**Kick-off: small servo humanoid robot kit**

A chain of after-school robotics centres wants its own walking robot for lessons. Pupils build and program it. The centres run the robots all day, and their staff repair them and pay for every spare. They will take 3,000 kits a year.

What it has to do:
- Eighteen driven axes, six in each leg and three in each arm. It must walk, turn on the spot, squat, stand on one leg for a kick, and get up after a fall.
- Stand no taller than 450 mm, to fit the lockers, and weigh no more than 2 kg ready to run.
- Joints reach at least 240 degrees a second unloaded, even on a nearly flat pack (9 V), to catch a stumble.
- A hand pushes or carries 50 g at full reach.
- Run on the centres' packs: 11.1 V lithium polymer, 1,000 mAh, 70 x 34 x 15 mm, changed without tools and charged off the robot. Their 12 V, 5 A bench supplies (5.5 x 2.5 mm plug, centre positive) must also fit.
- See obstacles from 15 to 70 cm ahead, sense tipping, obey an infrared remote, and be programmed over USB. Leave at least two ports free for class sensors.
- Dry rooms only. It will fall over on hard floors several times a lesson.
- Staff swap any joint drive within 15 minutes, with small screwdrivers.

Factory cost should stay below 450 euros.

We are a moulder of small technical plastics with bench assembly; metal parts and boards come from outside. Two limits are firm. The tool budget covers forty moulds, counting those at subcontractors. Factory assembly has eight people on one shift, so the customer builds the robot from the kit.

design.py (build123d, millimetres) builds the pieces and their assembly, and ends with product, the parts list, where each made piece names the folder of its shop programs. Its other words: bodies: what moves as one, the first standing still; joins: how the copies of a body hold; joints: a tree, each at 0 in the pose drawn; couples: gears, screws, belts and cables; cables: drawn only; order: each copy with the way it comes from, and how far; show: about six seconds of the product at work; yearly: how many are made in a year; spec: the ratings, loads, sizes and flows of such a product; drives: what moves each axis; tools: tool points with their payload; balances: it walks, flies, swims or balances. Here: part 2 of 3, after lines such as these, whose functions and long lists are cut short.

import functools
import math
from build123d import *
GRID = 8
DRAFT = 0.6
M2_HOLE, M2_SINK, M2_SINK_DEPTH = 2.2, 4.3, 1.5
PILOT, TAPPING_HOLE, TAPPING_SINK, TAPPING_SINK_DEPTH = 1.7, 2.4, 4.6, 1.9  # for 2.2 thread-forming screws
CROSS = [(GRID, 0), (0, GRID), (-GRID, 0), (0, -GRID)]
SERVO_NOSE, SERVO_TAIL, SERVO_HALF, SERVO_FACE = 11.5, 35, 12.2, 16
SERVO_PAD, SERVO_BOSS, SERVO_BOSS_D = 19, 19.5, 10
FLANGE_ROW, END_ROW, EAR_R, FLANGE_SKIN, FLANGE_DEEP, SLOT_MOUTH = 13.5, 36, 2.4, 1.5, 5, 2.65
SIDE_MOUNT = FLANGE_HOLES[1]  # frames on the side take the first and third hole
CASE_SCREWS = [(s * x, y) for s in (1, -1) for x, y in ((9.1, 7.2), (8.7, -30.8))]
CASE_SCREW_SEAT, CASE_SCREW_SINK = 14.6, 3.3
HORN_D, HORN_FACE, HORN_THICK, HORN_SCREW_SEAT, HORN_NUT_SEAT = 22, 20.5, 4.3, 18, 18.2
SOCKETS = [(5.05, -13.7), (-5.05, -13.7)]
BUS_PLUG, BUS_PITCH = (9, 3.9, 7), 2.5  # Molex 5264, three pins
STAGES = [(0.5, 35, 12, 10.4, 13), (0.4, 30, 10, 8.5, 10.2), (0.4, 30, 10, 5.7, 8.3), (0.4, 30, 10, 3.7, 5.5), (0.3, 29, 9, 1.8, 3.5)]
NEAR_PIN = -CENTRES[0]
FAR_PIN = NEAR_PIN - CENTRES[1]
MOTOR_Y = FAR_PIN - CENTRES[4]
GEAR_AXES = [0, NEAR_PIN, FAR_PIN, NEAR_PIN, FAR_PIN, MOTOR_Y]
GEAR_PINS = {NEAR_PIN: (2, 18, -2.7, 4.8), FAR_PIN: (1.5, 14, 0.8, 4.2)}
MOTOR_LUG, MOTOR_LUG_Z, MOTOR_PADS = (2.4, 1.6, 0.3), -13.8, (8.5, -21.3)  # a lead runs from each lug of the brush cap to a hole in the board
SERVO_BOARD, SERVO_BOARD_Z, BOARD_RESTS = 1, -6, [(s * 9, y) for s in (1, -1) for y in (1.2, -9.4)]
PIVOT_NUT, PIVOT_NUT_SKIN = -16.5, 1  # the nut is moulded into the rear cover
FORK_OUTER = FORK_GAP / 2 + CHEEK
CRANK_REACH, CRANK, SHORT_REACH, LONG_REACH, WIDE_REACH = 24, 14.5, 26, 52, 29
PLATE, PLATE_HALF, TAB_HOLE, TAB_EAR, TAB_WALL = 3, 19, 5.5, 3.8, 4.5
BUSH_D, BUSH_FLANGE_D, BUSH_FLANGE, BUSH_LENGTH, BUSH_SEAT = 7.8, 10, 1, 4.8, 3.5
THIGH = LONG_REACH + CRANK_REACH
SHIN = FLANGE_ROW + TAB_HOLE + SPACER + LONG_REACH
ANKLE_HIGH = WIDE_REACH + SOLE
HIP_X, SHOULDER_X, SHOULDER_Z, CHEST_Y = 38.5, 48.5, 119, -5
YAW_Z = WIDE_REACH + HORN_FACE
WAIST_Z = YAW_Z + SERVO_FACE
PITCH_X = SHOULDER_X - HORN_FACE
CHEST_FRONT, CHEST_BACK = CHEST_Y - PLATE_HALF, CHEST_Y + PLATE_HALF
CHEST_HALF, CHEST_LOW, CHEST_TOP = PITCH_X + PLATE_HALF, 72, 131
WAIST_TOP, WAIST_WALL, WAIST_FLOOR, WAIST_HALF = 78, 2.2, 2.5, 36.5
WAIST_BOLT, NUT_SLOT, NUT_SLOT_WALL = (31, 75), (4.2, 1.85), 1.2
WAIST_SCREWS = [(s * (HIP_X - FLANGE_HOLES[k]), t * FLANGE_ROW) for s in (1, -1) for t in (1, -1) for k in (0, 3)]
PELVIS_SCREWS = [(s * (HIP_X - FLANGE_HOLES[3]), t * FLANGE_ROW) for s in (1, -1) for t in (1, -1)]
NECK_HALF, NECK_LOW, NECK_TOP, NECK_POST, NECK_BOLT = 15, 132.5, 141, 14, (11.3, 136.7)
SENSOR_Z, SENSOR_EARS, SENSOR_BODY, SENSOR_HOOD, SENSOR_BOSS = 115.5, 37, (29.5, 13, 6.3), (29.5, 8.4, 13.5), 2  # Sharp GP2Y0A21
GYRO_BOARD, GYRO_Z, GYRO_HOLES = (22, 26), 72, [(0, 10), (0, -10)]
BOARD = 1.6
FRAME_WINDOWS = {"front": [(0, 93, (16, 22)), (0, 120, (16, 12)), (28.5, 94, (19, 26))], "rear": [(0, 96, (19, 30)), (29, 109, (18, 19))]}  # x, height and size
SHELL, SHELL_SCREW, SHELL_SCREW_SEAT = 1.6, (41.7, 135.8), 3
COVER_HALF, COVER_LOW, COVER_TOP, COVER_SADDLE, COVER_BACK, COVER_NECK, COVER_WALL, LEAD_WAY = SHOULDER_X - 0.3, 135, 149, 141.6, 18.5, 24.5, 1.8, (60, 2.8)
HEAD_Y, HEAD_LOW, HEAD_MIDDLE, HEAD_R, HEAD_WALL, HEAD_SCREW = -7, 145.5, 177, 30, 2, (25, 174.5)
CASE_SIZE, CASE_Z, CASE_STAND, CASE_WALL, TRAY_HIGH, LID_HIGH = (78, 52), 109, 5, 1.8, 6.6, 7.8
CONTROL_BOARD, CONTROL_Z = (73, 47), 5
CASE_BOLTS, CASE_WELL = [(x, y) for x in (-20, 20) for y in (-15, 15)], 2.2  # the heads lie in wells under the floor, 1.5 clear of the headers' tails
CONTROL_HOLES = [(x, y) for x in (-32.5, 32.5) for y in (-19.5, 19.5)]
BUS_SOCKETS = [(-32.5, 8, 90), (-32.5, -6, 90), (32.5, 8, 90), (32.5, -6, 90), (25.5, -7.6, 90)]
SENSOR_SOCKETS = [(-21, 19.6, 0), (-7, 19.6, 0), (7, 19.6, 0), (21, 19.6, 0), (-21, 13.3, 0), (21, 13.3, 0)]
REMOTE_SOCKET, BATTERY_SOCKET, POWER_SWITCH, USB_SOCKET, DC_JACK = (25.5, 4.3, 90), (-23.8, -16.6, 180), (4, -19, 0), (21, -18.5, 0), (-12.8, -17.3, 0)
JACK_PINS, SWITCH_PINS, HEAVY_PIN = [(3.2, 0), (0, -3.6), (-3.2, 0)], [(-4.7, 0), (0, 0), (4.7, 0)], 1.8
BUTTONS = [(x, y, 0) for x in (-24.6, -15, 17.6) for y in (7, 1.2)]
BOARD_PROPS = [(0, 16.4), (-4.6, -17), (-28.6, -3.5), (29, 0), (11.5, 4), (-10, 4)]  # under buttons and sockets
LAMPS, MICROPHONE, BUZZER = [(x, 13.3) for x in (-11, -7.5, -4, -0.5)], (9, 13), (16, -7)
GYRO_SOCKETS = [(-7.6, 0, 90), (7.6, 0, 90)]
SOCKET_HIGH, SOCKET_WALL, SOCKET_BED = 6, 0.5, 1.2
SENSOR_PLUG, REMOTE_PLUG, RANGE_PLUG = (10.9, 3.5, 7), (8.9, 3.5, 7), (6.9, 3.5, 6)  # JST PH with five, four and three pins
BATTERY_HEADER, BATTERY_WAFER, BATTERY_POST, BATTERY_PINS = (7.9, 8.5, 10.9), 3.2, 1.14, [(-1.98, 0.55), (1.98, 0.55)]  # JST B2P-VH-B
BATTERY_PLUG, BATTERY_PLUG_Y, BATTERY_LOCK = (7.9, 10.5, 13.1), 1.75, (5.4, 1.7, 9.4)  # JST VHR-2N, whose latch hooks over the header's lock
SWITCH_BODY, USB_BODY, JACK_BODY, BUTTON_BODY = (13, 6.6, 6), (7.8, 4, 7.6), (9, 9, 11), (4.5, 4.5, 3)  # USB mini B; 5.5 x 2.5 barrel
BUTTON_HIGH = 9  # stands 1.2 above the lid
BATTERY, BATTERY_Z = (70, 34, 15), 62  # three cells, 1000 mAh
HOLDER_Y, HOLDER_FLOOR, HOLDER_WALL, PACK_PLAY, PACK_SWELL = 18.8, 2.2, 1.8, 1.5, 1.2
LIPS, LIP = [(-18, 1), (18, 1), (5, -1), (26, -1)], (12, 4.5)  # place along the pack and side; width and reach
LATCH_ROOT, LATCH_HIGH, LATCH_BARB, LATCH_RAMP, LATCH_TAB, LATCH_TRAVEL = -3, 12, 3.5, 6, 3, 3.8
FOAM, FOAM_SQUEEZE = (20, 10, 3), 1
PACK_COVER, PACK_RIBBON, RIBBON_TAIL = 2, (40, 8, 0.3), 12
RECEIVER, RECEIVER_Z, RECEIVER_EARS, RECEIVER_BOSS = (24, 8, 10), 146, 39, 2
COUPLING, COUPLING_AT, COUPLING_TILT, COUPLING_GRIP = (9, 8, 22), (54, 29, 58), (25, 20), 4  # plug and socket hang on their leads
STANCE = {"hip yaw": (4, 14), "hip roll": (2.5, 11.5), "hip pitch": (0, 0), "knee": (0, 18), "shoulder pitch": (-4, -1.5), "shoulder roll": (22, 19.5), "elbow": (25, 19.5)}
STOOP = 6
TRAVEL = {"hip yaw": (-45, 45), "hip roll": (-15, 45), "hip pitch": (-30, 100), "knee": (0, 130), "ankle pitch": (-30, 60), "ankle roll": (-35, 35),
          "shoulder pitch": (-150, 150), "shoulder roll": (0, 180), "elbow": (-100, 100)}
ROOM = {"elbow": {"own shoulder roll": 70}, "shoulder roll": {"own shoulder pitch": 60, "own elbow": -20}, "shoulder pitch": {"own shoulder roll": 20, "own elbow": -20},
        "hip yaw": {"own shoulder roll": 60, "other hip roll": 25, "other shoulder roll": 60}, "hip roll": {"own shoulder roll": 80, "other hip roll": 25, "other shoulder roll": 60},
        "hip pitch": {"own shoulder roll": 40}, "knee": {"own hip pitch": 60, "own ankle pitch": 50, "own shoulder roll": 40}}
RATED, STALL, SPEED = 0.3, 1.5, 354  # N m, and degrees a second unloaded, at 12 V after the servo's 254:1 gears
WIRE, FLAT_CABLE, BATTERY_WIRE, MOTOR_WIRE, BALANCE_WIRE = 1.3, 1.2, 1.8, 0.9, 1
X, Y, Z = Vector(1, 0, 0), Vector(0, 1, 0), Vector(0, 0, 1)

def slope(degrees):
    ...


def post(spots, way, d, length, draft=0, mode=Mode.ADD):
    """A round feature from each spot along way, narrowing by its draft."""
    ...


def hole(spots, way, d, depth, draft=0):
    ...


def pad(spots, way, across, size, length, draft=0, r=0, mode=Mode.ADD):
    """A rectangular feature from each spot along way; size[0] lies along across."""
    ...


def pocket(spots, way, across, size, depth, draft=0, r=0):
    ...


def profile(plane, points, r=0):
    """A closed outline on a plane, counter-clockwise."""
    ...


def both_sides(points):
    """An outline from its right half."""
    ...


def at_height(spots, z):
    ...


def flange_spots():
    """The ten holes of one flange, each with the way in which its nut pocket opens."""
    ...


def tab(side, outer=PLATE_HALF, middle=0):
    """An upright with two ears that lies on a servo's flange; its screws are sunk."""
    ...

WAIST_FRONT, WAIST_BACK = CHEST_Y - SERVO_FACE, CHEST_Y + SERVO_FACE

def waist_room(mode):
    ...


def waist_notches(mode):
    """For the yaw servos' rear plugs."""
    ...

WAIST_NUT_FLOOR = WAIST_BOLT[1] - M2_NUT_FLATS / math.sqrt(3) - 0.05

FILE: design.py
def waist_nut_slots(z, inward=0):
    """The middles of the four slots behind the long walls."""
    return [(s * WAIST_BOLT[0], CHEST_Y + t * (SERVO_FACE - WAIST_WALL + 0.08 - NUT_SLOT[1] / 2 - inward), z) for s in (1, -1) for t in (1, -1)]


def waist_hollows(mode):
    """They core out the blocks under the nuts."""
    pad(waist_nut_slots(WAIST_Z, 0.15), Z, X, NUT_SLOT, WAIST_NUT_FLOOR - 1.5 - WAIST_Z, 0.5, mode=mode)


def make_waist_frame():
    """An open tray on the two yaw servos; the chest frames bolt to its long walls"""
    front, back = WAIST_FRONT, WAIST_BACK
    foot, strip = FLANGE_ROW + 3.5, FLANGE_ROW - 3.2
    with BuildPart() as waist:
        wall = both_sides([(WAIST_HALF, WAIST_Z), (WAIST_HALF + 0.1, CHEST_LOW), (CHEST_HALF, CHEST_LOW), (CHEST_HALF - 0.1, WAIST_TOP)])
        extrude(profile(Plane.XZ.offset(-back), wall), back - front)
        waist_room(Mode.SUBTRACT)
        for y0, y1 in ((front, -strip), (back - WAIST_WALL, foot)):
            pad([(0, (y0 + y1) / 2, WAIST_Z)], Z, X, (2 * WAIST_HALF, y1 - y0), WAIST_FLOOR)
        pad([(0, CHEST_Y, WAIST_Z)], Z, X, (7, back - front - 2), WAIST_FLOOR)
        gyro = [(x, CHEST_Y + y, WAIST_Z + WAIST_FLOOR) for x, y in GYRO_HOLES]
        post(gyro, Z, 5.4, GYRO_Z - WAIST_Z - WAIST_FLOOR, 1)
        hole([(x, y, WAIST_Z) for x, y, _ in gyro], Z, PILOT, GYRO_Z - WAIST_Z)
        # each nut drops into a slot, which keeps it from turning and backs it against the entering screw
        pad(waist_nut_slots(WAIST_Z), Z, X, (NUT_SLOT[0] + 3, NUT_SLOT[1] + 2 * NUT_SLOT_WALL + 0.2), WAIST_TOP - WAIST_Z - 0.5, 0.5)
        pocket(waist_nut_slots(WAIST_TOP), -Z, X, NUT_SLOT, WAIST_TOP - WAIST_NUT_FLOOR, 0.5)
        pocket(waist_nut_slots(WAIST_TOP, NUT_SLOT_WALL), -Z, X, (M2_HOLE + 0.1, 3), WAIST_TOP - WAIST_BOLT[1] + M2_HOLE / 2, 0.5)
        waist_hollows(Mode.SUBTRACT)
        waist_notches(Mode.SUBTRACT)
        hole(at_height(WAIST_SCREWS, WAIST_Z), Z, M2_HOLE, WAIST_FLOOR)
        for y, way in ((front, Y), (back, -Y)):
            hole([(s * WAIST_BOLT[0], y, WAIST_BOLT[1]) for s in (1, -1)], way, M2_HOLE, WAIST_WALL + 0.1)
    return waist.part


def make_pelvis_plate():
    """Ties the yaw servos together from below; Z up from its underside."""
    half, lip = 12.5, 7.5
    with BuildPart() as pelvis:
        pad([(0, 0, 0)], Z, X, (2 * half, 2 * PLATE_HALF - 1), PLATE, r=1.5)
        pocket([(s * (half + 6.2) / 2, 0, 0) for s in (1, -1)], Z, X, (half - 6.2, 19.6), PLATE)
        pad([(0, s * (PLATE_HALF - 1.7), PLATE) for s in (1, -1)], Z, X, (2 * half - 4, 2.4), lip - PLATE, 1)
        hole(at_height(PELVIS_SCREWS, 0), Z, M2_SINK, M2_SINK_DEPTH)
        hole(at_height(PELVIS_SCREWS, 0), Z, M2_HOLE, PLATE)
    return pelvis.part


def chest_plate(lugs, windows):
    """What both chest frames have: Y is the torso's height, Z points at the servos."""
    middle = SHOULDER_Z - SIDE_MOUNT
    outline = both_sides([(CHEST_HALF, CHEST_LOW), (CHEST_HALF, CHEST_TOP - 1.5), *lugs, (NECK_HALF, NECK_TOP - 0.5)])
    extrude(profile(Plane.XY, outline, 1), PLATE)
    for side in (1, -1):
        tab(side, CHEST_HALF, middle)
        pad([(side * (PITCH_X - SERVO_FACE - 1.05), middle + 12, PLATE)], Z, X, (2, 12), 3, 1)  # locates the servo's inner flange
    for x, y, size in windows:
        pocket([(u, y, 0) for u in {x, -x}], Z, X, size, PLATE, r=3)
    sunk = [(s * NECK_BOLT[0], NECK_BOLT[1], 0) for s in (1, -1)]
    hole(sunk, Z, TAPPING_SINK, TAPPING_SINK_DEPTH)
    hole(sunk, Z, TAPPING_HOLE, PLATE)
    hole([(s * WAIST_BOLT[0], WAIST_BOLT[1], 0) for s in (1, -1)], Z, M2_HOLE, PLATE)


def make_front_frame():
    x, z = SHELL_SCREW
    with BuildPart() as frame:
        chest_plate([(x + 3.6, CHEST_TOP + 1), (x + 3.6, z + 3.6), (x - 3.6, z + 3.6), (x - 7, CHEST_TOP), (NECK_HALF + 3, CHEST_TOP)], FRAME_WINDOWS["front"])
        hole([(s * x, z, 0) for s in (1, -1)], Z, TAPPING_HOLE, PLATE)
        hole([(s * WAIST_BOLT[0], WAIST_BOLT[1], 0) for s in (1, -1)], Z, M2_SINK, M2_SINK_DEPTH)
        ears = [(s * SENSOR_EARS / 2, SENSOR_Z, 0) for s in (1, -1)]
        post(ears, -Z, 7, SENSOR_BOSS)
        hole([(x, y, PLATE) for x, y, _ in ears], -Z, 2.3, PLATE + SENSOR_BOSS)
    return frame.part


def make_rear_frame():
    """Carries the controller on four posts and the receiver on two lugs"""
    bolts, ear = [(x, CASE_Z + y) for x, y in CASE_BOLTS], RECEIVER_EARS / 2
    with BuildPart() as frame:
        chest_plate([(CHEST_HALF - 1.5, CHEST_TOP), (ear + 3.8, CHEST_TOP), (ear + 3.2, RECEIVER_Z + 3.2), (ear - 3.2, RECEIVER_Z + 3.2)], FRAME_WINDOWS["rear"])
        post([(s * ear, RECEIVER_Z, 0) for s in (1, -1)], -Z, 5.6, RECEIVER_BOSS, 2)
        hole([(s * ear, RECEIVER_Z, -RECEIVER_BOSS) for s in (1, -1)], Z, PILOT + 0.05, PLATE + RECEIVER_BOSS, DRAFT)
        post(at_height(bolts, 0), -Z, 5.6, CASE_STAND - CASE_WELL, 1)
        hole(at_height(bolts, CASE_WELL - CASE_STAND), Z, PILOT + 0.05, PLATE + CASE_STAND - CASE_WELL, DRAFT)
    return frame.part


HEAD_FLOOR = HEAD_MIDDLE - (HEAD_MIDDLE - HEAD_LOW) * (1 - HEAD_WALL / HEAD_R)


def make_neck():
    """A bridge between the chest frames with a flanged post that the helmet's halves close round: Y up, Z forward from the helmet's seam."""
    bridge = both_sides([(NECK_HALF, NECK_LOW), (NECK_HALF, NECK_TOP)])
    half, flange = NECK_POST / 2, HEAD_FLOOR + 0.3
    stem = both_sides([(half + 3, NECK_TOP - 1), (half + 3, HEAD_LOW - 0.1), (half, HEAD_LOW - 0.1), (half, flange), (half + 3, flange), (half + 3, flange + 2)])
    with BuildPart() as neck:
        for way in (1, -1):
            length = SERVO_FACE + way * (HEAD_Y - CHEST_Y)
            side = Plane((0, 0, 0), x_dir=way * X, z_dir=way * Z)
            extrude(profile(side, bridge), length, taper=DRAFT)
            extrude(profile(side, stem), half, taper=DRAFT)
            pocket([(0, NECK_BOLT[1], way * length)], -way * Z, X, (15.6, 4.6), length - 1, DRAFT, 0.6)
            pocket([(0, (NECK_TOP + flange) / 2 + 0.3, way * half)], -way * Z, X, (NECK_POST - 4.8, flange - NECK_TOP - 0.4), half - 1, DRAFT, 0.6)
            hole([(s * NECK_BOLT[0], NECK_BOLT[1], way * length) for s in (1, -1)], -way * Z, PILOT + 0.15, length - 2.5, 0.55)
    return neck.part


# ---------------------------------------------------------------- shells

# Breastplate, from the middle outward: x, then height and depth at its lower edge, belly, ridge and upper edge
BREAST = [(0, (79, 11), (104, 14.6), (124, 14.2), (139, 4.5)), (10.5, (85.5, 11), (107, 14.4), (124.5, 13.8), (139.3, 4.5)), (21, (93, 10.8), (111, 13.6), (128, 12.4), (142, 4.5)),
          (31.5, (102, 10.4), (118, 12), (135, 10), (147.3, 4.5)), (42, (112, 9.8), (125, 9.4), (138, 7.4), (149, 4.2))]
BREAST_EDGE = (COVER_HALF, (107.5, 4.6), (120, 4.2), (132, 3.6), (143, 3))
BELLY = [(19, 51), (22.5, 56), (26.5, 60.5), (32, 64), (39, 66.5), (40.5, 69.5), (45.2, 72.8), (46.3, 111)]
TONGUE = [(2.5, 31.6), (7.5, 32.7), (14, 36.5), (19.7, 42), (22, 55), (26, 90), (26, 104)]
COLLAR = [(0, 109), (7, 113), (11.5, 121), (15, 141)]


def breast_section(row, inset, lean=0):
    x, (z0, d0), belly, ridge, (z1, d1) = row
    back = -1 if inset else 0
    at = lambda z, d: Vector(x - lean * (1.25 * inset + d * slope(3)), z, d)
    lower, upper = at(z0 + 0.45 * inset, d0 - 1.1 * inset), at(z1 - inset, d1 - 1.1 * inset)
    rim = [at(z1 - inset + 0.2, back), at(z0 - 0.9 * (d0 - back) + 1.45 * inset, back)]
    crown = Edge.make_spline([lower, at(belly[0], belly[1] - 1.05 * inset), at(ridge[0] - 0.3 * inset, ridge[1] - 1.05 * inset), upper])
    corners = [upper, *rim, lower]
    return Wire([crown, *(Edge.make_line(a, b) for a, b in zip(corners, corners[1:]))])


def roofed(outline, inset, low, rise, fall):
    """A plate under a flat ridge: low (height, depth) on the middle line, rising with the height and falling to both sides."""
    with BuildPart() as plate:
        with BuildSketch(Plane.XY.offset(-1 if inset else 0)) as plan:
            Polygon(*both_sides(outline), align=None)
            if inset:
                offset(amount=-inset, kind=Kind.INTERSECTION)
        extrude(plan.sketch, 18, taper=2)
        for s in (1, -1):
            split(bisect_by=Plane((0, low[0], low[1] - inset), z_dir=(s * fall, -rise, 1)), keep=Keep.BOTTOM)
    return plate.part


def chest_body(inset):
    """The chest's skin, or the room so far inside it: Y is the torso's height, Z points forward from the front frame."""
    floor = Plane((0, 139, 3 - 1.1 * inset), x_dir=X, z_dir=(0, 8, 18))
    collar = lambda grow: both_sides([(x and x + grow, (z - 139) * 1.1 + (4 if z > 139 else -grow * (x < 8))) for x, z in COLLAR])
    with BuildPart() as body:
        add(Solid.make_loft([breast_section(row, inset) for row in BREAST]))
        add(Solid.make_loft([breast_section(BREAST[-1], inset), breast_section(BREAST_EDGE, inset, 1)], ruled=True))
        mirror(about=Plane.YZ)
        add(roofed(BELLY, inset, (70, 4.7), 0.035, 0.045))
        add(roofed(TONGUE, inset, (32, 3.4), 0.125, 0.1))
        loft([profile(floor, collar(1.1 * inset)), profile(floor.offset(9), collar(1.1 * inset + 7))], ruled=True, mode=Mode.SUBTRACT)
    return body.part


def screw_slots(width, depth):
    """The slots that lead from the chest's two screws up to its corners."""
    with BuildSketch(Plane.XY.offset(depth)) as slots:
        for s in (1, -1):
            with Locations((s * SHELL_SCREW[0], SHELL_SCREW[1])):
                SlotCenterPoint((s * 0.9, 2.6), (0, 0), width)
    return slots.sketch


def make_chest_shell():
    with BuildPart() as shell:
        add(chest_body(0))
        with BuildPart(mode=Mode.SUBTRACT):
            add(chest_body(SHELL))
            extrude(screw_slots(TAPPING_SINK + 3.2, 12), -14, taper=1, mode=Mode.SUBTRACT)
        extrude(screw_slots(TAPPING_SINK + 0.2, 12), SHELL_SCREW_SEAT - 12, taper=1, mode=Mode.SUBTRACT)
        hole([(s * SHELL_SCREW[0], SHELL_SCREW[1], 0) for s in (1, -1)], Z, TAPPING_HOLE, SHELL_SCREW_SEAT)
        pocket([(0, SENSOR_Z, 17)], -Z, X, (SENSOR_HOOD[0] + 1, SENSOR_HOOD[1] + 1), 9, 1, 0.6)
    return shell.part


def cover_body(inset):
    half, top, back, low = COVER_HALF - inset, COVER_TOP - inset, COVER_BACK - inset, COVER_LOW - inset
    with BuildPart() as body:
        ridge = [(half - 0.2, top - 6 + 0.6 * inset), (half - 6.2 + 0.6 * inset, top), (35 + 0.3 * inset, top - 0.8), (COVER_NECK - 1.5 + 0.3 * inset, COVER_SADDLE - inset)]
        extrude(profile(Plane.XZ.offset(-back), both_sides([(half, low), *ridge])), back - CHEST_FRONT + inset)
        side = [(CHEST_FRONT - 3, low), (back, low), (back - 0.2, top - 2.5), (back - 2.7, top), (CHEST_FRONT - 3, top)]
        extrude(profile(Plane.YZ, side), half, both=True, mode=Mode.INTERSECT)
    return body.part


def make_shoulder_cover():
    """Caps both shoulders behind the chest shell; the chest's screws run into its two ears."""
    x, z = SHELL_SCREW
    face = CHEST_FRONT + PLATE
    with BuildPart() as cover:
        add(cover_body(0))
        with BuildPart(mode=Mode.SUBTRACT):
            add(cover_body(COVER_WALL))
            pad([(s * (x + 1.5), face + 2.1, COVER_TOP) for s in (1, -1)], -Z, X, (11, 4.4), COVER_TOP - z + 3.5, 0.5, mode=Mode.SUBTRACT)
        pad([(s * x, face + 2.1, COVER_LOW + 1) for s in (1, -1)], -Z, X, (7, 4.15), COVER_LOW + 4.4 - z, 0.5)
        pocket([(0, CHEST_BACK + 0.6 - 25, COVER_TOP)], -Z, X, (2 * COVER_NECK, 50), COVER_TOP - COVER_LOW, r=1.2)
        pocket([(0, COVER_BACK, COVER_LOW)], Z, X, (LEAD_WAY[0], 6), LEAD_WAY[1], 3)  # leads pass under the rear wall
        hole([(s * x, face - 0.2, z) for s in (1, -1)], Y, PILOT, 4.6)
    return cover.part


# Helmet, from the chin up: height, half width at the seam, the cheek line (x, depth) and the depth on the middle line in front, and the depth behind
HELMET = [(HEAD_LOW, 18.5, (14.5, 13.5, 17.5), 12), (154, 22.8, (18, 17, 21.5), 21), (165, 26.3, (21.3, 20.3, 25.3), 27.3),
          (178, 29, (24.2, 22.3, 27.6), 30.2), (189, 30.3, (25.3, 20.3, 27), 30.2), (197, 28.2, (22.6, 18, 25), 27),
          (203.5, 21.5, (16.5, 14.5, 21.3), 20.5), (207.5, 12.5, (9.5, 9.5, 14.5), 12.3), (209, 5, (3.8, 4, 6.5), 5)]
CREST = [(170.5, 2.6, 27.6, 28.6), (177.4, 4.5, 28.9, 30.6), (191, 8.6, 27.4, 30.4), (204.2, 11.7, 22, 28), (209.6, 0.4, 26.5, 26.8)]  # height, half width, depth at its flanks and ridge
VISOR = [(0, 147), (12.6, 147.6), (16.8, 158), (20.4, 170), (22.4, 180), (21, 181.6), (3, 174.5), (0, 174.5)]
VISOR_DEPTH = 1.1
BROW = [(0, 175), (4, 177), (24.4, 189), (25, 193), (19.5, 200.3), (11, 204), (0, 204.5)]


@functools.cache
def helmet_body(front, inset):
    """One half of the helmet's skin, or the room so far inside it: Y is the torso's height, Z points away from the seam."""
    k, lean, sections = 1 - inset / HEAD_R, slope(5), []
    for n, (height, half, (cheek, depth, middle), behind) in enumerate(HELMET):
        tilt = slope(1) if n == 0 else -slope(3) if n == len(HELMET) - 1 else 0
        at = lambda x, d: Vector(k * x, HEAD_MIDDLE + k * (height + tilt * d - HEAD_MIDDLE), k * d)
        seam = -2 if inset else 0
        ends = [at(half - lean * seam, seam), at(lean * seam - half, seam)]
        if front:
            flank = lambda s: [ends[s < 0], at(s * (half - lean * depth / 2 - (half - cheek - lean * depth) / 4), depth / 2), at(s * cheek, depth)]
            edges = [Edge.make_three_point_arc(*flank(1)), Edge.make_three_point_arc(at(cheek, depth), at(0, middle), at(-cheek, depth)), Edge.make_three_point_arc(*flank(-1)[::-1])]
        else:
            poles = both_sides([(half - 0.75 * lean * behind, 0.75 * behind), (0.9 * half, 1.225 * behind)])
            edges = [Edge.make_bezier(ends[0], *(at(x, d) for x, d in poles), ends[1])]
        sections.append(Wire([*edges, Edge.make_line(ends[1], ends[0])]))
    return Solid.make_loft(sections)


def crest(inset):
    def section(height, half, flank, ridge, lift=0):
        half, flank, ridge, back = max(half - 1.1 * inset, 0.3), flank - inset, ridge - inset, -1 if inset else 0
        points = [(half + 1.5, back), (half, flank), (0, ridge), (-half, flank), (-half - 1.5, back)]
        return Wire.make_polygon([(x, height - inset * (height > 200) + lift * (1 - d / ridge), d) for x, d in points])

    rows = [(184, 6.5, 26, 27.5), *CREST[2:]] if inset else CREST
    lower = Solid.make_loft([section(*row, lift=-0.5 * (n == 0)) for n, row in enumerate(rows[:-1])])
    return lower.fuse(Solid.make_loft([section(*rows[-2]), section(*rows[-1], lift=0.5)], ruled=True))


def screw_wells(width):
    """They lead to the helmet's two screws, and are open to its sides."""
    with BuildSketch(Plane.XY.offset(30)) as wells:
        with Locations(*[(s * (HEAD_SCREW[0] + 3), HEAD_SCREW[1]) for s in (1, -1)]):
            SlotCenterToCenter(6, width)
    return wells.sketch


def helmet_half(front):
    """Shell, screw bosses and half of the neck's hole."""
    bosses = [(s * HEAD_SCREW[0], HEAD_SCREW[1], 30) for s in (1, -1)]
    add(helmet_body(front, 0))
    if front:
        add(helmet_body(True, 0).translate(Z) & extrude(profile(Plane.XY.offset(5), both_sides(BROW)), 30, mode=Mode.PRIVATE))
        add(extrude(profile(Plane.XY.offset(10), both_sides(VISOR)), 25, mode=Mode.PRIVATE) - helmet_body(True, 0).translate(-VISOR_DEPTH * Z), mode=Mode.SUBTRACT)
        add(crest(0))
    with BuildPart(mode=Mode.PRIVATE) as room:
        add(helmet_body(front, HEAD_WALL).translate(-0.4 * front * Z))
        if front:
            add(crest(HEAD_WALL))
            post(bosses, -Z, 6.4, 33, DRAFT, Mode.SUBTRACT)
        else:
            extrude(screw_wells(TAPPING_SINK + 3.6), -33, taper=DRAFT, mode=Mode.SUBTRACT)
    add(room.part, mode=Mode.SUBTRACT)
    pocket([(0, HEAD_LOW + 1, 0)], Z, X, (NECK_POST + 0.5, 5), NECK_POST / 2 + 0.2, 1)


def make_helmet_front():
    with BuildPart() as helmet:
        helmet_half(True)
        hole([(s * HEAD_SCREW[0], HEAD_SCREW[1], 0) for s in (1, -1)], Z, PILOT + 0.1, 9, 0.55)
    return helmet.part


def make_helmet_back():
    with BuildPart() as helmet:
        helmet_half(False)
        extrude(screw_wells(TAPPING_SINK + 0.4), SHELL_SCREW_SEAT - 30, taper=DRAFT, mode=Mode.SUBTRACT)
        hole([(s * HEAD_SCREW[0], HEAD_SCREW[1], 0) for s in (1, -1)], Z, TAPPING_HOLE, SHELL_SCREW_SEAT)
    return helmet.part


# ---------------------------------------------------------------- controller, gyro and battery

LID_TOP, LID_SEAT = TRAY_HIGH + LID_HIGH, 10.3


def socket_size(plug):
    return plug[0] + 2 * SOCKET_WALL, plug[1] + 2 * SOCKET_WALL


def make_controller_tray():
    inside = [v - 2 * CASE_WALL for v in CASE_SIZE]
    with BuildPart() as tray:
        pad([(0, 0, TRAY_HIGH)], -Z, X, CASE_SIZE, TRAY_HIGH, 1, 4)
        pocket([(0, 0, TRAY_HIGH)], -Z, X, inside, TRAY_HIGH - CASE_WALL, 1, 4 - CASE_WALL)
        post(at_height(CONTROL_HOLES, CASE_WALL), Z, 5.4, CONTROL_Z - CASE_WALL, 1)
        post(at_height(BOARD_PROPS, CASE_WALL), Z, 2.6, CONTROL_Z - CASE_WALL, 1)
        hole(at_height(CONTROL_HOLES, 0), Z, PILOT, CONTROL_Z)
        post(at_height(CASE_BOLTS, 0), -Z, TAPPING_SINK + 2 * CASE_WALL, CASE_WELL, 1)
        hole(at_height(CASE_BOLTS, CASE_WALL), -Z, TAPPING_SINK, CASE_WELL, 1)
        hole(at_height(CASE_BOLTS, -CASE_WELL), Z, TAPPING_HOLE, CASE_WALL)
    return tray.part

def make_controller_lid():
    inside, under = [v - 2 * CASE_WALL for v in CASE_SIZE], LID_TOP - CASE_WALL
    windows = [(BUS_SOCKETS, socket_size(BUS_PLUG)), (SENSOR_SOCKETS, socket_size(SENSOR_PLUG)), ([REMOTE_SOCKET], socket_size(REMOTE_PLUG)),
               ([(BATTERY_SOCKET[0], BATTERY_SOCKET[1] - 1.35, 0)], (BATTERY_PLUG[0] + 0.5, BATTERY_PLUG[1] + 1)), ([POWER_SWITCH], SWITCH_BODY), ([USB_SOCKET], USB_BODY), ([DC_JACK], JACK_BODY)]
    with BuildPart() as lid:
        pad([(0, 0, TRAY_HIGH)], Z, X, CASE_SIZE, LID_HIGH, 1, 4)
        fillet(lid.faces().sort_by(Axis.Z)[-1].edges(), 1)
        pocket([(0, 0, TRAY_HIGH)], Z, X, inside, under - TRAY_HIGH, 1, 4 - CASE_WALL)
        post(at_height(CONTROL_HOLES, under), -Z, 7, under - TRAY_HIGH, 1)
        hole(at_height(CONTROL_HOLES, LID_TOP), -Z, TAPPING_SINK, LID_TOP - LID_SEAT, 1)
        hole(at_height(CONTROL_HOLES, TRAY_HIGH), Z, TAPPING_HOLE, LID_SEAT - TRAY_HIGH)
        for spots, size in windows:
            for x, y, turn in spots:
                pocket([(x, y, under)], Z, Y if turn else X, (size[0] + 0.5, size[1] + 0.5), CASE_WALL)
        hole([(x, y, under) for x, y, _ in BUTTONS], Z, 3.4, CASE_WALL)
        hole(at_height(LAMPS + [MICROPHONE] + [(BUZZER[0] + x, BUZZER[1]) for x in (-3, 0, 3)], under), Z, 1.6, CASE_WALL)
    return lid.part


def board(size, holes, pins=()):
    with BuildPart() as bare:
        pad([(0, 0, 0)], Z, X, size, BOARD, r=2)
        hole(at_height(holes, 0), Z, TAPPING_HOLE, BOARD)
        hole(at_height(pins, 0), Z, HEAVY_PIN, BOARD)
    return bare.part


def make_controller_board():
    heavy = [(DC_JACK, JACK_PINS), (POWER_SWITCH, SWITCH_PINS), (BATTERY_SOCKET, [(x, -y) for x, y in BATTERY_PINS]), (USB_SOCKET, [(-3.65, 0), (3.65, 0)])]
    return board(CONTROL_BOARD, CONTROL_HOLES, [(part[0] + x, part[1] + y) for part, pins in heavy for x, y in pins])


def make_gyro_board():
    return board(GYRO_BOARD, GYRO_HOLES)


HOLDER_SEAT = CHEST_BACK + 2 - HOLDER_Y


HOLDER_HALF, HOLDER_END = (BATTERY[1] + PACK_PLAY) / 2, BATTERY[0] / 2 + FOAM[2] - FOAM_SQUEEZE
HOLDER_CATCH = HOLDER_FLOOR + BATTERY[2] + PACK_SWELL
HOLDER_HIGH = HOLDER_CATCH + HOLDER_WALL
PACK_COVER_SCREWS = [(HOLDER_END + 3.75, 12), (30, -HOLDER_HALF - 3.75), (6, -HOLDER_HALF - 3.75)]  # outside the walls, so that none points at the pack


def lip_rooms(height, mode):
    """Over the windows in the floor, through which the undersides of the lips are formed."""
    pad([(x, s * (HOLDER_HALF + 0.15 - LIP[1] / 2), 0) for x, s in LIPS], Z, X, (LIP[0] + 0.4, LIP[1] + 0.7), height, DRAFT, mode=mode)


def make_battery_holder():
    """The pack slides in from the left under four rigid lips, and a foam pad presses it back against a latch: Y up, Z backward from the floor."""
    mouth, inner, outer, end = -BATTERY[0] / 2, HOLDER_HALF, HOLDER_HALF + HOLDER_WALL + 0.35, HOLDER_END + HOLDER_WALL + 0.35
    bolts = [(s * WAIST_BOLT[0], WAIST_BOLT[1] - BATTERY_Z) for s in (1, -1)]
    arm, tip, stop = inner + 0.2, mouth - LATCH_RAMP, outer + LATCH_TRAVEL
    with BuildPart() as holder:
        extrude(profile(Plane.XY, [(LATCH_ROOT, -outer), (end, -outer), (end, outer), (mouth - 2, outer), (mouth - 2, 1 - inner + LATCH_BARB), (mouth + 1.2, 1 - inner + LATCH_BARB), (mouth + 1.2, 1.4 - arm), (LATCH_ROOT, 1.4 - arm)]), HOLDER_HIGH, taper=DRAFT)
        room = [(2 * mouth, -inner), (HOLDER_END, -inner), (HOLDER_END, inner), (mouth + 2, inner), (mouth - 3, inner + 1.2), (2 * mouth, inner + 1.2)]  # flared at the mouth
        extrude(profile(Plane.XY.offset(HOLDER_FLOOR), room), HOLDER_HIGH, taper=-DRAFT, mode=Mode.SUBTRACT)
        extrude(profile(Plane.XZ, [(mouth - 2.5, HOLDER_FLOOR - 1), (mouth, HOLDER_FLOOR), (mouth - 2.5, HOLDER_FLOOR)]), inner, both=True, mode=Mode.SUBTRACT)
        lip_rooms(HOLDER_HIGH, Mode.SUBTRACT)
        with BuildPart():
            lip_rooms(HOLDER_HIGH, Mode.ADD)
            for x, s in LIPS:  # each lip's underside has a lead-in
                under = [(x - LIP[0], 0), (x + LIP[0], 0), (x + LIP[0], HOLDER_CATCH), (x - LIP[0] / 2 + 2.5, HOLDER_CATCH), (x - LIP[0] / 2 - 0.5, HOLDER_CATCH + 1), (x - LIP[0], HOLDER_CATCH + 1)]
                extrude(profile(Plane.XZ, [(min(u, x + LIP[0] / 2 + 1), z) for u, z in under]), 2 * inner, dir=s * Y, mode=Mode.SUBTRACT)
        # the latch opens with 4 N at 22 MPa; a ribbed guard stops it there
        latch = [(LATCH_ROOT + 1, -outer), (LATCH_ROOT + 1, -arm), (mouth, -arm), (mouth, LATCH_BARB - inner), (mouth - 0.8, LATCH_BARB - inner), (tip, -arm), (tip - LATCH_TAB, -arm), (tip - LATCH_TAB, -outer)]
        extrude(profile(Plane.XY, latch), LATCH_HIGH, taper=DRAFT)
        guard = [(LATCH_ROOT + 16, 0.5 - outer), (LATCH_ROOT, 0.5 - outer), (LATCH_ROOT, -outer - 1.4), (mouth + 1, -stop), (mouth + 1, -stop - 2.2), (LATCH_ROOT, -outer - 3.6), (LATCH_ROOT + 6, -outer - 1.6)]
        extrude(profile(Plane.XY, guard), LATCH_HIGH, taper=DRAFT)
        extrude(profile(Plane.XY, [(LATCH_ROOT + 24, 0.5 - outer), (LATCH_ROOT, -outer - 2.5), (mouth + 1.5, -stop - 1), (mouth + 1.5, -stop - 3), (LATCH_ROOT, -stop - 4.5)]), HOLDER_FLOOR, taper=DRAFT)
        post(at_height(bolts, 0), -Z, 6.8, HOLDER_Y - CHEST_BACK, 1)
        hole(at_height(bolts, HOLDER_FLOOR), -Z, M2_SINK + 0.1, HOLDER_FLOOR - HOLDER_SEAT, 1)
        hole(at_height(bolts, 0), -Z, M2_HOLE, HOLDER_Y - CHEST_BACK)
        pad([(s * 20, -10.5, 0) for s in (1, -1)], -Z, X, (8, 2), HOLDER_Y - FLANGE_ROW - EAR_R - 0.2, 1)  # they rest against the yaw servos
        post(at_height(PACK_COVER_SCREWS, 0), Z, 5.4, HOLDER_HIGH, DRAFT)
        hole(at_height(PACK_COVER_SCREWS, HOLDER_HIGH), -Z, PILOT, 7)
        hole(at_height(PACK_COVER_SCREWS, 0), Z, 2.6, 11, DRAFT)  # cores out the posts
    return holder.part


def make_pack_cover():
    """Lies on the holder's walls and lips, in the holder's coordinates; a skirt over the latch stiffens its free edge."""
    left, right, half = -BATTERY[0] / 2, HOLDER_END + HOLDER_WALL, HOLDER_HALF + HOLDER_WALL
    with BuildPart() as cover:
        pad([((left + right) / 2, 0, HOLDER_HIGH)], Z, X, (right - left, 2 * half), PACK_COVER, r=1)
        post(at_height(PACK_COVER_SCREWS, HOLDER_HIGH), Z, 6, PACK_COVER)
        pad([((left + LATCH_ROOT) / 2, 0.8 - half, HOLDER_HIGH)], -Z, X, (LATCH_ROOT - left - 3, 1.5), HOLDER_HIGH - LATCH_HIGH - 0.5, DRAFT)
        hole(at_height(PACK_COVER_SCREWS, HOLDER_HIGH), Z, TAPPING_HOLE, PACK_COVER)
    return cover.part


# ---------------------------------------------------------------- bought parts


def make_screw(d, length, tapping=False):
    """Pan head with a cross recess."""
    head, high = {1.6: (3, 1.3), 2: (4, 1.6), 2.2: (4.2, 1.8), 2.9: (5.5, 2.4), 3: (5.6, 2.4)}[d]
    tip = (0.1 * d, 0.8 * d) if tapping else (0.38 * d, 0.12 * d)
    with BuildPart() as screw:
        with BuildSketch(Plane.XZ):
            with BuildLine():
                Polyline((0.3 * head, high), (0, high), (0, -length), (tip[0], -length), (d / 2, tip[1] - length), (d / 2, 0), (head / 2, 0), (head / 2, 0.45 * high))
                ThreePointArc((head / 2, 0.45 * high), (0.43 * head, 0.8 * high), (0.3 * head, high))
            make_face()
        revolve(axis=Axis.Z)
        for across in (X, Y):
            pocket([(0, 0, high)], -Z, across, (0.52 * head, 0.13 * head), 0.6 * high)
    return screw.part


def make_nut(d, flats, high):
    with BuildPart() as nut:
        with BuildSketch():
            RegularPolygon(flats / 2, 6, major_radius=False)
            Circle(d / 2, mode=Mode.SUBTRACT)
        extrude(amount=high)
    return nut.part


def make_plug(size):
    with BuildPart() as plug:
        pad([(0, 0, 0)], Z, X, size[:2], size[2])
        pocket([(s * size[0] / 4, size[1] / 2, 0) for s in (1, -1)], Z, X, (1, 1), size[2] - 2)  # keyways
    return plug.part


def make_socket(plug):
    with BuildPart() as socket:
        pad([(0, 0, 0)], Z, X, socket_size(plug), SOCKET_HIGH)
        pocket([(0, 0, SOCKET_BED)], Z, X, plug[:2], SOCKET_HIGH)
        pad([(s * plug[0] / 4, plug[1] / 2, SOCKET_BED) for s in (1, -1)], Z, X, (0.8, 0.8), SOCKET_HIGH - SOCKET_BED - 1.2)  # keys
    return socket.part


def make_battery_socket():
    (wide, deep, high), lock = BATTERY_HEADER, BATTERY_LOCK
    with BuildPart() as header:
        pad([(0, -lock[1] / 2, 0)], Z, X, (wide, deep - lock[1]), BATTERY_WAFER)
        pad([(0, (deep - lock[1]) / 2, 0)], Z, X, lock[:2], lock[2])
        pad(at_height(BATTERY_PINS, BATTERY_WAFER), Z, X, (BATTERY_POST, BATTERY_POST), high - BATTERY_WAFER)
    return header.part


def make_battery_plug():
    (wide, deep, high), lock = BATTERY_PLUG, BATTERY_LOCK
    front, back, wall = BATTERY_PLUG_Y - deep / 2, BATTERY_PLUG_Y + deep / 2, BATTERY_HEADER[1] / 2
    latch = [(wall - lock[1] - 1, 7.5), (wall + 0.1, 7.5), (wall + 0.1, 3), (wall + 1.3, 3), (back, high), (back - 1.2, high), (wall + 0.4, 9), (wall - lock[1] - 1, 9)]
    with BuildPart() as plug:
        pad([(0, (front + wall - lock[1] - 0.1) / 2, 0)], Z, X, (wide, wall - lock[1] - 0.1 - front), high)
        extrude(profile(Plane.YZ, latch), lock[0] / 2, both=True)
        pocket(at_height(BATTERY_PINS, 0), Z, X, (BATTERY_POST, BATTERY_POST), BATTERY_HEADER[2] - BATTERY_WAFER + 0.5)
    return plug.part


def make_power_switch():
    with BuildPart() as switch:
        pad([(0, 0, 0)], Z, X, SWITCH_BODY[:2], SWITCH_BODY[2])
        pad([(2, 0, SWITCH_BODY[2])], Z, X, (3.5, 3.5), 5, r=0.5)
    return switch.part


def make_usb_socket():
    with BuildPart() as socket:
        pad([(0, 0, 0)], Z, X, USB_BODY[:2], USB_BODY[2], r=0.6)
        pocket([(0, 0, 2)], Z, X, (6.9, 3.1), USB_BODY[2], r=0.4)
        pad([(0, 0.3, 2)], Z, X, (5, 1), 4.5)
    return socket.part


def make_dc_jack():
    with BuildPart() as jack:
        pad([(0, 0, 0)], Z, X, JACK_BODY[:2], JACK_BODY[2], r=0.8)
        hole([(0, 0, 2)], Z, 6, JACK_BODY[2])
        post([(0, 0, 2)], Z, 2.5, 8)
    return jack.part


def make_button():
    with BuildPart() as button:
        pad([(0, 0, 0)], Z, X, BUTTON_BODY[:2], BUTTON_BODY[2])
        post([(0, 0, BUTTON_BODY[2])], Z, 2.8, BUTTON_HIGH - BUTTON_BODY[2])
    return button.part


def make_battery():
    with BuildPart() as pack:
        pad([(0, 0, 0)], Z, X, BATTERY[:2], BATTERY[2], r=2)
    return pack.part


def make_foam_pad():
    with BuildPart() as foam:
        pad([(0, 0, 0)], Z, X, FOAM[:2], FOAM[2])
    return foam.part


def make_pack_ribbon():
    """Stuck to the pack's back, in the pack's coordinates; its tail stands out of the holder's mouth."""
    with BuildPart() as ribbon:
        pad([((PACK_RIBBON[0] - BATTERY[0]) / 2 - RIBBON_TAIL, 8.5, BATTERY[2])], Z, X, PACK_RIBBON[:2], PACK_RIBBON[2])
    return ribbon.part


PACK_PLUG = (COUPLING[0] - 1.4, COUPLING[1] - 1.4)


def make_coupling():
    """The socket on the controller's lead."""
    with BuildPart() as coupling:
        pad([(0, 0, -COUPLING[2] / 2)], Z, X, PACK_PLUG, 2, r=0.8)
        pad([(0, 0, -COUPLING[2] / 2 + 2)], Z, X, COUPLING[:2], COUPLING[2] / 2 - 2 + COUPLING_GRIP, r=1)
        pocket([(0, 0, -COUPLING_GRIP)], Z, X, PACK_PLUG, 2 * COUPLING_GRIP, r=0.8)
    return coupling.part


def make_pack_plug():
    with BuildPart() as plug:
        pad([(0, 0, -COUPLING_GRIP)], Z, X, PACK_PLUG, COUPLING[2] / 2 + COUPLING_GRIP, r=0.8)
        pad([(COUPLING[0] / 2, 0, COUPLING_GRIP + 0.5)], Z, X, (2.4, 3), 1.5)
        pad([(COUPLING[0] / 2 + 0.65, 0, -3)], Z, X, (1.1, 3), 9)  # latch
    return plug.part


RANGE_SOCKET = -SENSOR_BODY[1] / 2 - 5


def make_distance_sensor():
    with BuildPart() as sensor:
        pad([(0, 0, 0)], Z, X, SENSOR_BODY[:2], SENSOR_BODY[2])
        pad([(0, 0, 0)], Z, X, SENSOR_HOOD[:2], SENSOR_HOOD[2], r=0.4)
        with BuildSketch() as ears:
            SlotCenterToCenter(SENSOR_EARS, 7.5)
        extrude(ears.sketch, 1.5)
        hole([(s * SENSOR_EARS / 2, 0, 0) for s in (1, -1)], Z, 3.2, 1.5)
        pocket([(-10, 0, SENSOR_HOOD[2])], -Z, X, (7, 6.6), 1.2)
        pocket([(6, 0, SENSOR_HOOD[2])], -Z, X, (15, 6.6), 1.2)
        pocket([(-4, 0, SENSOR_HOOD[2])], -Z, X, (1.6, 6.6), 1.2)
        post([(s * 10, 0, SENSOR_HOOD[2] - 1.2) for s in (1, -1)], Z, 5.4, 1, 35)  # lenses
        pad([(0, -SENSOR_BODY[1] / 2, 2.6)], -Y, X, (10, 5.2), 5)
        pocket([(0, RANGE_SOCKET, 2.6)], Y, X, RANGE_PLUG[:2], 4)
    return sensor.part


def make_receiver():
    with BuildPart() as receiver:
        pad([(0, 0, 0)], Z, X, RECEIVER[:2], RECEIVER[2], r=1.5)
        with BuildSketch() as ears:
            SlotCenterToCenter(RECEIVER_EARS, 6)
        extrude(ears.sketch, 2)
        hole([(s * RECEIVER_EARS / 2, 0, 0) for s in (1, -1)], Z, TAPPING_HOLE, 2)
        post([(0, 0, RECEIVER[2])], Z, 5, 1.5, 30)
    return receiver.part


# ---------------------------------------------------------------- putting it together

places, bodies, joins, joints, couples, drives, cables, tools = {}, {"torso": []}, [], [], [], [], [], []
SIDES = {1: "left", -1: "right"}


def frame(origin, y, z):
    return Location(Plane(Vector(origin), x_dir=Vector(y).cross(z), z_dir=z))


def point(place, spot):
    return (place * Pos(Vector(spot))).position


def toward(place, way):
    return point(place, way) - place.position


def listed(vector, digits=3):
    return [round(v, digits) for v in vector]


class Stage:
    """A group of pieces that is built aside, and the order in which they go together."""

    def __init__(self, name):
        self.name, self.steps = name, []

    def put(self, piece, body, spots, way=None, travel=40, same_step=False):
        names = []
        for place in spots if isinstance(spots, list) else [spots]:
            places.setdefault(piece, []).append(place)
            names.append(f"{piece}-{len(places[piece])}")
        bodies.setdefault(body, []).extend(names)
        if same_step:
            self.steps[-1]["put"] += names
        else:
            self.steps.append({"put": list(names), **({"from": listed(way, 5), "travel": travel} if way else {})})
        return names if isinstance(spots, list) else names[0]

    def take(self, other, way=None, travel=60):
        self.steps += [{"group": other.name, "steps": other.steps}, {"put": ["@" + other.name], **({"from": listed(way, 5), "travel": travel} if way else {})}]

    def fasten(self, piece, body, place, spots, way, travel=20):
        """Screws or nuts that stand on the spots of a place and come from way."""
        across = X if abs(way.X) < 0.5 else Y
        return self.put(piece, body, [place * Location(Plane(Vector(p), x_dir=across, z_dir=way)) for p in spots], toward(place, way), travel)


def plug_in(stage, piece, size, socket, body="torso", bed=SOCKET_BED):
    name, place = socket
    place = place * Pos(0, 0, bed)
    joins.append([stage.put(piece, body, place, toward(place, Z), 15), name, "press"])  # held by its contacts and the header's friction lock, and pulled by hand
    return body, place * Pos(0, 0, size[2])


def solder(stage, piece, board_name, top, spots, body="torso"):
    """Parts on a board; gives each one's name and place."""
    spots = [top * Pos(x, y) * Rot(0, 0, turn) for x, y, turn in spots]
    names = [stage.put(piece, body, spot, toward(top, Z), 15) for spot in spots]
    joins.extend([name, board_name, "solder"] for name in names)
    return list(zip(names, spots))


class Servo(Stage):
    """A servo from its parts, with its plugs and the nuts in its flanges. horn_mark sets the horn so that the potentiometer's 300 degrees cover the joint's travel."""

    def __init__(self, name, place, body, horn_body, horn_mark):
        super().__init__(name + " servo")
        self.place, self.body, self.horn_body = place, body, horn_body
        self.horn_place, front = frame(place.position, horn_mark, toward(place, Z)), toward(place, Z)
        shafts = [f"{name} {part}" for part in ("fourth gear", "third gear", "second gear", "first gear", "rotor")]
        spots = self.gear_places()
        self.put("Middle case", body, place)
        can, rotor, wiper = self.electrics(name, shafts[-1], spots[-1])
        cover = Stage(name + " rear cover")
        nut = cover.put("Nut M3", body, place * Pos(0, 0, PIVOT_NUT))
        joins.append([cover.put("Rear cover", body, place, -front, 20), nut, "overmould"])
        self.take(cover, -front, 20)
        for piece, y in (("Gear pin", FAR_PIN), ("Thick gear pin", NEAR_PIN)):
            self.put(piece, body, place * Pos(0, y, GEAR_PINS[y][2]), front, 20)
        train = [rotor]
        for piece, shaft, spot in zip(("First gear", "Second gear", "Third gear", "Fourth gear"), shafts[-2::-1], spots[-2::-1]):
            train.insert(0, self.put(piece, shaft, spot, front, 20))
        train.insert(0, self.put("Output gear", horn_body, self.horn_place, front, 25))
        self.put("Gear cover", body, place, front, 15)
        self.fasten("Case screw 1.6x30", body, place, at_height(CASE_SCREWS, CASE_SCREW_SEAT), Z, 35)
        horn = Stage(name + " horn")
        joins.extend([part, train[0], "press"] for part in (wiper, horn.put("Servo horn", horn_body, self.horn_place)))
        horn.put("Nut M2", horn_body, [self.horn_place * Location(Plane((x, y, HORN_NUT_SEAT), x_dir=Y if x else X, z_dir=-Z)) for x, y in CROSS], -front, 8)
        self.take(horn, front, 12)
        self.fasten("Horn screw M3x8", horn_body, self.horn_place, [(0, 0, HORN_SCREW_SEAT)], Z)

        axis = next(j for j in joints if j["name"] == name)
        sense = math.copysign(1, front.dot(Vector(axis["axis"]))) * (1 if axis["moves"] == horn_body else -1)
        for k, (shaft, spot, (_, teeth_driven, teeth_driving, *_)) in enumerate(zip(shafts, spots, STAGES)):
            joints.append({"name": shaft, "type": "hinge", "on": body, "moves": shaft, "at": listed(spot.position, 4), "axis": listed(front, 6)})
            couples.append({"follows": shaft, "drive": shafts[k - 1] if k else name, "ratio": -teeth_driven / teeth_driving * (1 if k else sense), "between": [train[k + 1], train[k]]})
        drives.append({"joint": name, "by": [can, rotor], "rated": RATED, "peak": STALL, "speed": SPEED, "brake": False})

    def gear_places(self):
        """From the fourth gear back to the rotor, each turned so that its pinion meshes."""
        mark = toward(self.place.inverse(), toward(self.horn_place, X))
        angle, spots = math.degrees(math.atan2(mark.Y, mark.X)), []
        for (_, driven, driving, *_), y0, y1 in zip(STAGES, GEAR_AXES, GEAR_AXES[1:]):
            line = math.copysign(90, y1 - y0)
            angle = line + 180 + (180 - (angle - line) * driven) / driving
            spots.append(self.place * Pos(0, y1, 0) * Rot(0, 0, angle))
        return spots

    def electrics(self, name, rotor_body, rotor_place):
        """The motor goes in from behind, then the board with its sockets and potentiometer. Gives the motor's two parts and the wiper."""
        stage, place, front = Stage(name + " board"), self.place, toward(self.place, Z)
        can = self.put("Motor can", self.body, place, -front, 25)
        rotor = self.put("Motor rotor", rotor_body, rotor_place, same_step=True)
        underside = place * frame((0, 0, SERVO_BOARD_Z), Y, -Z)
        bare = stage.put("Servo board", self.body, underside)
        self.sockets = solder(stage, "Bus socket", bare, underside * Pos(0, 0, SERVO_BOARD), [(x, y, 0) for x, y in SOCKETS], self.body)
        joins.append([stage.put("Potentiometer", self.body, place, front, 10), bare, "solder"])
        wiper = stage.put("Potentiometer wiper", self.horn_body, self.horn_place, same_step=True)
        self.take(stage, -front, 25)
        for s, finish in ((1, "red rubber"), (-1, "black rubber")):
            x, y, lug = s * MOTOR_PADS[0], MOTOR_PADS[1], MOTOR_Y + MOTOR_LUG[1] / 2
            way = [((x, lug, MOTOR_LUG_Z), Y), ((x, y, MOTOR_LUG_Z + y - lug), Z), ((x, y, SERVO_BOARD_Z - SERVO_BOARD), Z)]
            cables.append({"d": MOTOR_WIRE, "finish": finish, "through": [[self.body, listed(point(place, spot), 2), listed(toward(place, heading))] for spot, heading in way]})
        return can, rotor, wiper

    def plug(self, near):
        """Plugs a lead into the socket that lies toward near; gives the lead's end."""
        return plug_in(self, "Bus plug", BUS_PLUG, max(self.sockets, key=lambda socket: socket[1].position.dot(near)), self.body)

    def bolt(self, stage, seats, way):
        """M2 screws from seats through the flange that looks toward way, into nuts slid into its pockets."""
        face = 1 if way.dot(toward(self.place, Z)) > 0 else -1
        for seat in seats:
            spot, opening = min(flange_spots(), key=lambda f: (point(self.place, (*f[0], face * SERVO_FACE)) - seat).length)
            nut = Location(Plane((*spot, face * (SERVO_FACE - FLANGE_SKIN)), x_dir=opening, z_dir=-face * Z))
            self.put("Nut M2", self.body, self.place * nut, toward(self.place, opening), 8)
        stage.put("Screw M2x6", self.body, [frame(seat, toward(self.place, Y), way) for seat in seats], way, 12)

    def bolt_tab(self, stage, plate, side, outer=PLATE_HALF, middle=0):
        self.bolt(stage, [point(plate, (side * (outer - M2_SINK_DEPTH), middle + y, TAB_HOLE)) for y in (-GRID, GRID)], toward(plate, side * X))

    def hinge(self, stage, fork_place, pivot=None):
        """Closes a fork on this servo: four screws into the horn; washer, bush and screw on the other side."""
        stage.fasten("Screw M2x6", self.horn_body, self.horn_place, at_height(CROSS, FORK_OUTER - M2_SINK_DEPTH), Z, 12)
        rear = pivot or self.place * frame((0, 0, -SERVO_BOSS), Y, -Z)
        stage.put("Pivot washer", self.body, rear * Pos(0, 0, 0.05), toward(fork_place, Y), 22)
        stage.put("Pivot bush", self.body, rear, toward(rear, Z), 12)
        stage.put("Pivot screw M3x10", self.body, rear * Pos(0, 0, BUSH_SEAT), toward(rear, Z), 16)


def joint(kind, s, parent, body, child, offset, axis, angle=None):
    """A driven hinge; gives the place of the link that it moves."""
    angle = STANCE[kind][s < 0] if angle is None else angle
    at = parent * Pos(*offset)
    joints.append({"name": f"{SIDES[s]} {kind}", "type": "hinge", "on": body, "moves": child, "at": listed(at.position, 4), "axis": listed(toward(at, axis), 6), "range": [round(v - angle, 1) for v in TRAVEL[kind]]})
    if kind in ROOM:
        joints[-1]["after"] = {name.replace("own", SIDES[s]).replace("other", SIDES[-s]): turn for name, turn in ROOM[kind].items()}
    return at * Location((0, 0, 0), tuple(axis), angle)


def lead(start, route, end, wires=3, pitch=BUS_PITCH, d=WIRE, finishes=("black rubber",) * 3):
    """Wires side by side from plug to plug. route: (body, place, spot) or (body, place, spot, way across the wires)."""
    spots = [start[1].position, *(point(r[1], r[2]) for r in route), end[1].position]
    steps = [(b - a).normalized() for a, b in zip(spots, spots[1:])]
    ways = [toward(start[1], Z), *((a + b).normalized() for a, b in zip(steps, steps[1:])), -toward(end[1], Z)]
    given = [toward(start[1], X), *(toward(r[1], r[3]) if len(r) > 3 else None for r in route), toward(end[1], X)]
    across = given[:1]
    for way, wanted in zip(ways[1:], given[1:]):
        carried = (across[-1] - way * across[-1].dot(way)).normalized()
        across.append(carried if wanted is None else wanted * math.copysign(1, wanted.dot(carried)))
    if wires == 3 and across[-1].dot(given[-1]) < 0:  # a bus lead runs from pin 1 to pin 1, so it takes half a turn in its longest free stretch
        turn = max((k for k, wanted in enumerate(given) if wanted is None), key=lambda k: min((spots[k + n] - spots[k]).length for n in (-1, 1)))
        edgewise = ways[turn].cross(across[turn])
        across[turn:] = [edgewise * math.copysign(1, edgewise.dot(across[turn - 1] - across[turn + 1])), *(-side for side in across[turn + 1:])]
    gaps, owners = [pitch, *[d + 0.05] * len(route), pitch], [start[0], *(r[0] for r in route), end[0]]
    for k in range(wires):
        through = [[body, listed(spot + side * gap * (k - (wires - 1) / 2), 2), listed(way)] for body, spot, side, gap, way in zip(owners, spots, across, gaps, ways)]
        cables.append({"d": d, "finish": finishes[k], "through": through})


def along(body, place, s, *spots):
    """Points of a route on one link, given for the left side."""
    return [(body, place, (s * p[0], *p[1:3]), *p[3:]) for p in spots]


def ankle_centre(s):
    turn = lambda kind, axis: Location((0, 0, 0), tuple(axis), STANCE[kind][s < 0])
    thigh = Rot(STOOP, 0, 0) * Pos(s * HIP_X, 0, 0) * turn("hip yaw", s * Z) * turn("hip roll", -s * Y) * turn("hip pitch", -X)
    return point(thigh * Pos(0, CRANK, -THIGH) * turn("knee", X), (0, -CRANK, -SHIN))


LEAN = Rot(0, math.degrees(math.atan2((ankle_centre(1) - ankle_centre(-1)).Z, (ankle_centre(1) - ankle_centre(-1)).X)), 0)
TORSO = Pos(0, 0, ANKLE_HIGH - point(LEAN, ankle_centre(1)).Z) * LEAN * Rot(STOOP, 0, 0)
UP, BACK, LEFT = toward(TORSO, Z), toward(TORSO, Y), toward(TORSO, X)
robot = Stage("robot")

hip_links = {s: joint("hip yaw", s, TORSO, "torso", f"{SIDES[s]} hip fork", (s * HIP_X, 0, 0), s * Z) for s in SIDES}
shoulder_links = {s: joint("shoulder pitch", s, TORSO, "torso", f"{SIDES[s]} shoulder", (s * SHOULDER_X, CHEST_Y, SHOULDER_Z), -X) for s in SIDES}
yaw_servos = {s: Servo(f"{SIDES[s]} hip yaw", TORSO * frame((s * HIP_X, 0, YAW_Z), s * X, -Z), "torso", f"{SIDES[s]} hip fork", toward(hip_links[s], s * X)) for s in SIDES}
pitch_servos = {s: Servo(f"{SIDES[s]} shoulder pitch", TORSO * frame((s * PITCH_X, CHEST_Y, SHOULDER_Z), Z, s * X), "torso", f"{SIDES[s]} shoulder", toward(shoulder_links[s], Z)) for s in SIDES}


def build_waist():
    """Gives the gyro's two plugs."""
    robot.put("Waist frame", "torso", TORSO)
    for s, servo in yaw_servos.items():
        robot.take(servo, -UP)
        servo.bolt(robot, [point(TORSO, (x, y, WAIST_Z + WAIST_FLOOR)) for x, y in WAIST_SCREWS if x * s > 0], UP)
    pelvis = TORSO * Pos(0, 0, YAW_Z - PLATE_HALF)
    robot.put("Pelvis plate", "torso", pelvis, -UP)
    for s, servo in yaw_servos.items():
        servo.bolt(robot, [point(pelvis, (x, y, M2_SINK_DEPTH)) for x, y in PELVIS_SCREWS if x * s > 0], -UP)
    gyro, place = Stage("gyro"), TORSO * Pos(0, CHEST_Y, GYRO_Z)
    sockets = solder(gyro, "Sensor socket", gyro.put("Gyro board", "torso", place), place * Pos(0, 0, BOARD), GYRO_SOCKETS)
    robot.take(gyro, UP)
    robot.fasten("Tapping screw 2.2x6.5", "torso", place, at_height(GYRO_HOLES, BOARD), Z)
    return [plug_in(robot, "Sensor plug", SENSOR_PLUG, socket) for socket in sockets]


FRONT, REAR = TORSO * frame((0, CHEST_FRONT, 0), Z, Y), TORSO * frame((0, CHEST_BACK, 0), Z, -Y)
HOLDER = TORSO * frame((0, HOLDER_Y, BATTERY_Z), Z, Y)
PACK = HOLDER * Pos(0, 0, HOLDER_FLOOR)
FACING = TORSO * frame((0, CHEST_FRONT, 0), Z, -Y)


def build_chest():
    x, z = WAIST_BOLT
    for way in (1, -1):
        nuts = [TORSO * Location(Plane((s * x, CHEST_Y + way * (SERVO_FACE - WAIST_WALL + 0.03), z), x_dir=Z, z_dir=-way * Y)) for s in SIDES]
        robot.put("Nut M2", "torso", nuts, UP, 12)
    robot.put("Front frame", "torso", FRONT, -BACK)
    robot.fasten("Screw M2x6", "torso", FRONT, [(s * x, z, M2_SINK_DEPTH) for s in SIDES], -Z)
    robot.put("Rear frame", "torso", REAR, BACK)
    holder = robot.put("Battery holder", "torso", HOLDER, BACK)
    robot.fasten("Screw M2x10", "torso", HOLDER, [(s * x, z - BATTERY_Z, HOLDER_SEAT) for s in SIDES], Z, 35)
    wall = HOLDER * Pos(HOLDER_END, 0, HOLDER_FLOOR) * Rot(0, DRAFT, 0) * frame((0, 0, BATTERY[2] / 2), Z, -X)
    joins.append([robot.put("Foam pad", "torso", wall, toward(wall, Z), 10), holder, "glue"])
    robot.put("Pack cover", "torso", HOLDER, BACK)
    robot.fasten("Tapping screw 2.2x6.5", "torso", HOLDER, at_height(PACK_COVER_SCREWS, HOLDER_HIGH + PACK_COVER), Z)
    pack = Stage("pack")
    battery = pack.put("Battery", "torso", PACK)
    joins.append([pack.put("Pack ribbon", "torso", PACK, toward(PACK, Z), 10), battery, "glue"])
    robot.take(pack, LEFT, 85)
    joins.append([battery, holder, "snap"])
    for s, servo in pitch_servos.items():
        robot.take(servo, UP, 70)
        servo.bolt_tab(robot, FRONT, -s, CHEST_HALF, SHOULDER_Z - SIDE_MOUNT)
        servo.bolt_tab(robot, REAR, s, CHEST_HALF, SHOULDER_Z - SIDE_MOUNT)
    head, face, nape = Stage("head"), TORSO * frame((0, HEAD_Y, 0), Z, -Y), TORSO * frame((0, HEAD_Y, 0), Z, Y)
    head.put("Neck", "torso", face)
    head.put("Helmet front", "torso", face, -BACK)
    head.put("Helmet back", "torso", nape, BACK)
    head.fasten("Tapping screw 2.2x9.5", "torso", nape, [(s * HEAD_SCREW[0], HEAD_SCREW[1], SHELL_SCREW_SEAT) for s in SIDES], Z, 40)
    robot.take(head, UP)
    for plate in (FRONT, REAR):
        robot.fasten("Tapping screw 2.2x9.5", "torso", plate, [(s * NECK_BOLT[0], NECK_BOLT[1], TAPPING_SINK_DEPTH) for s in SIDES], -Z)
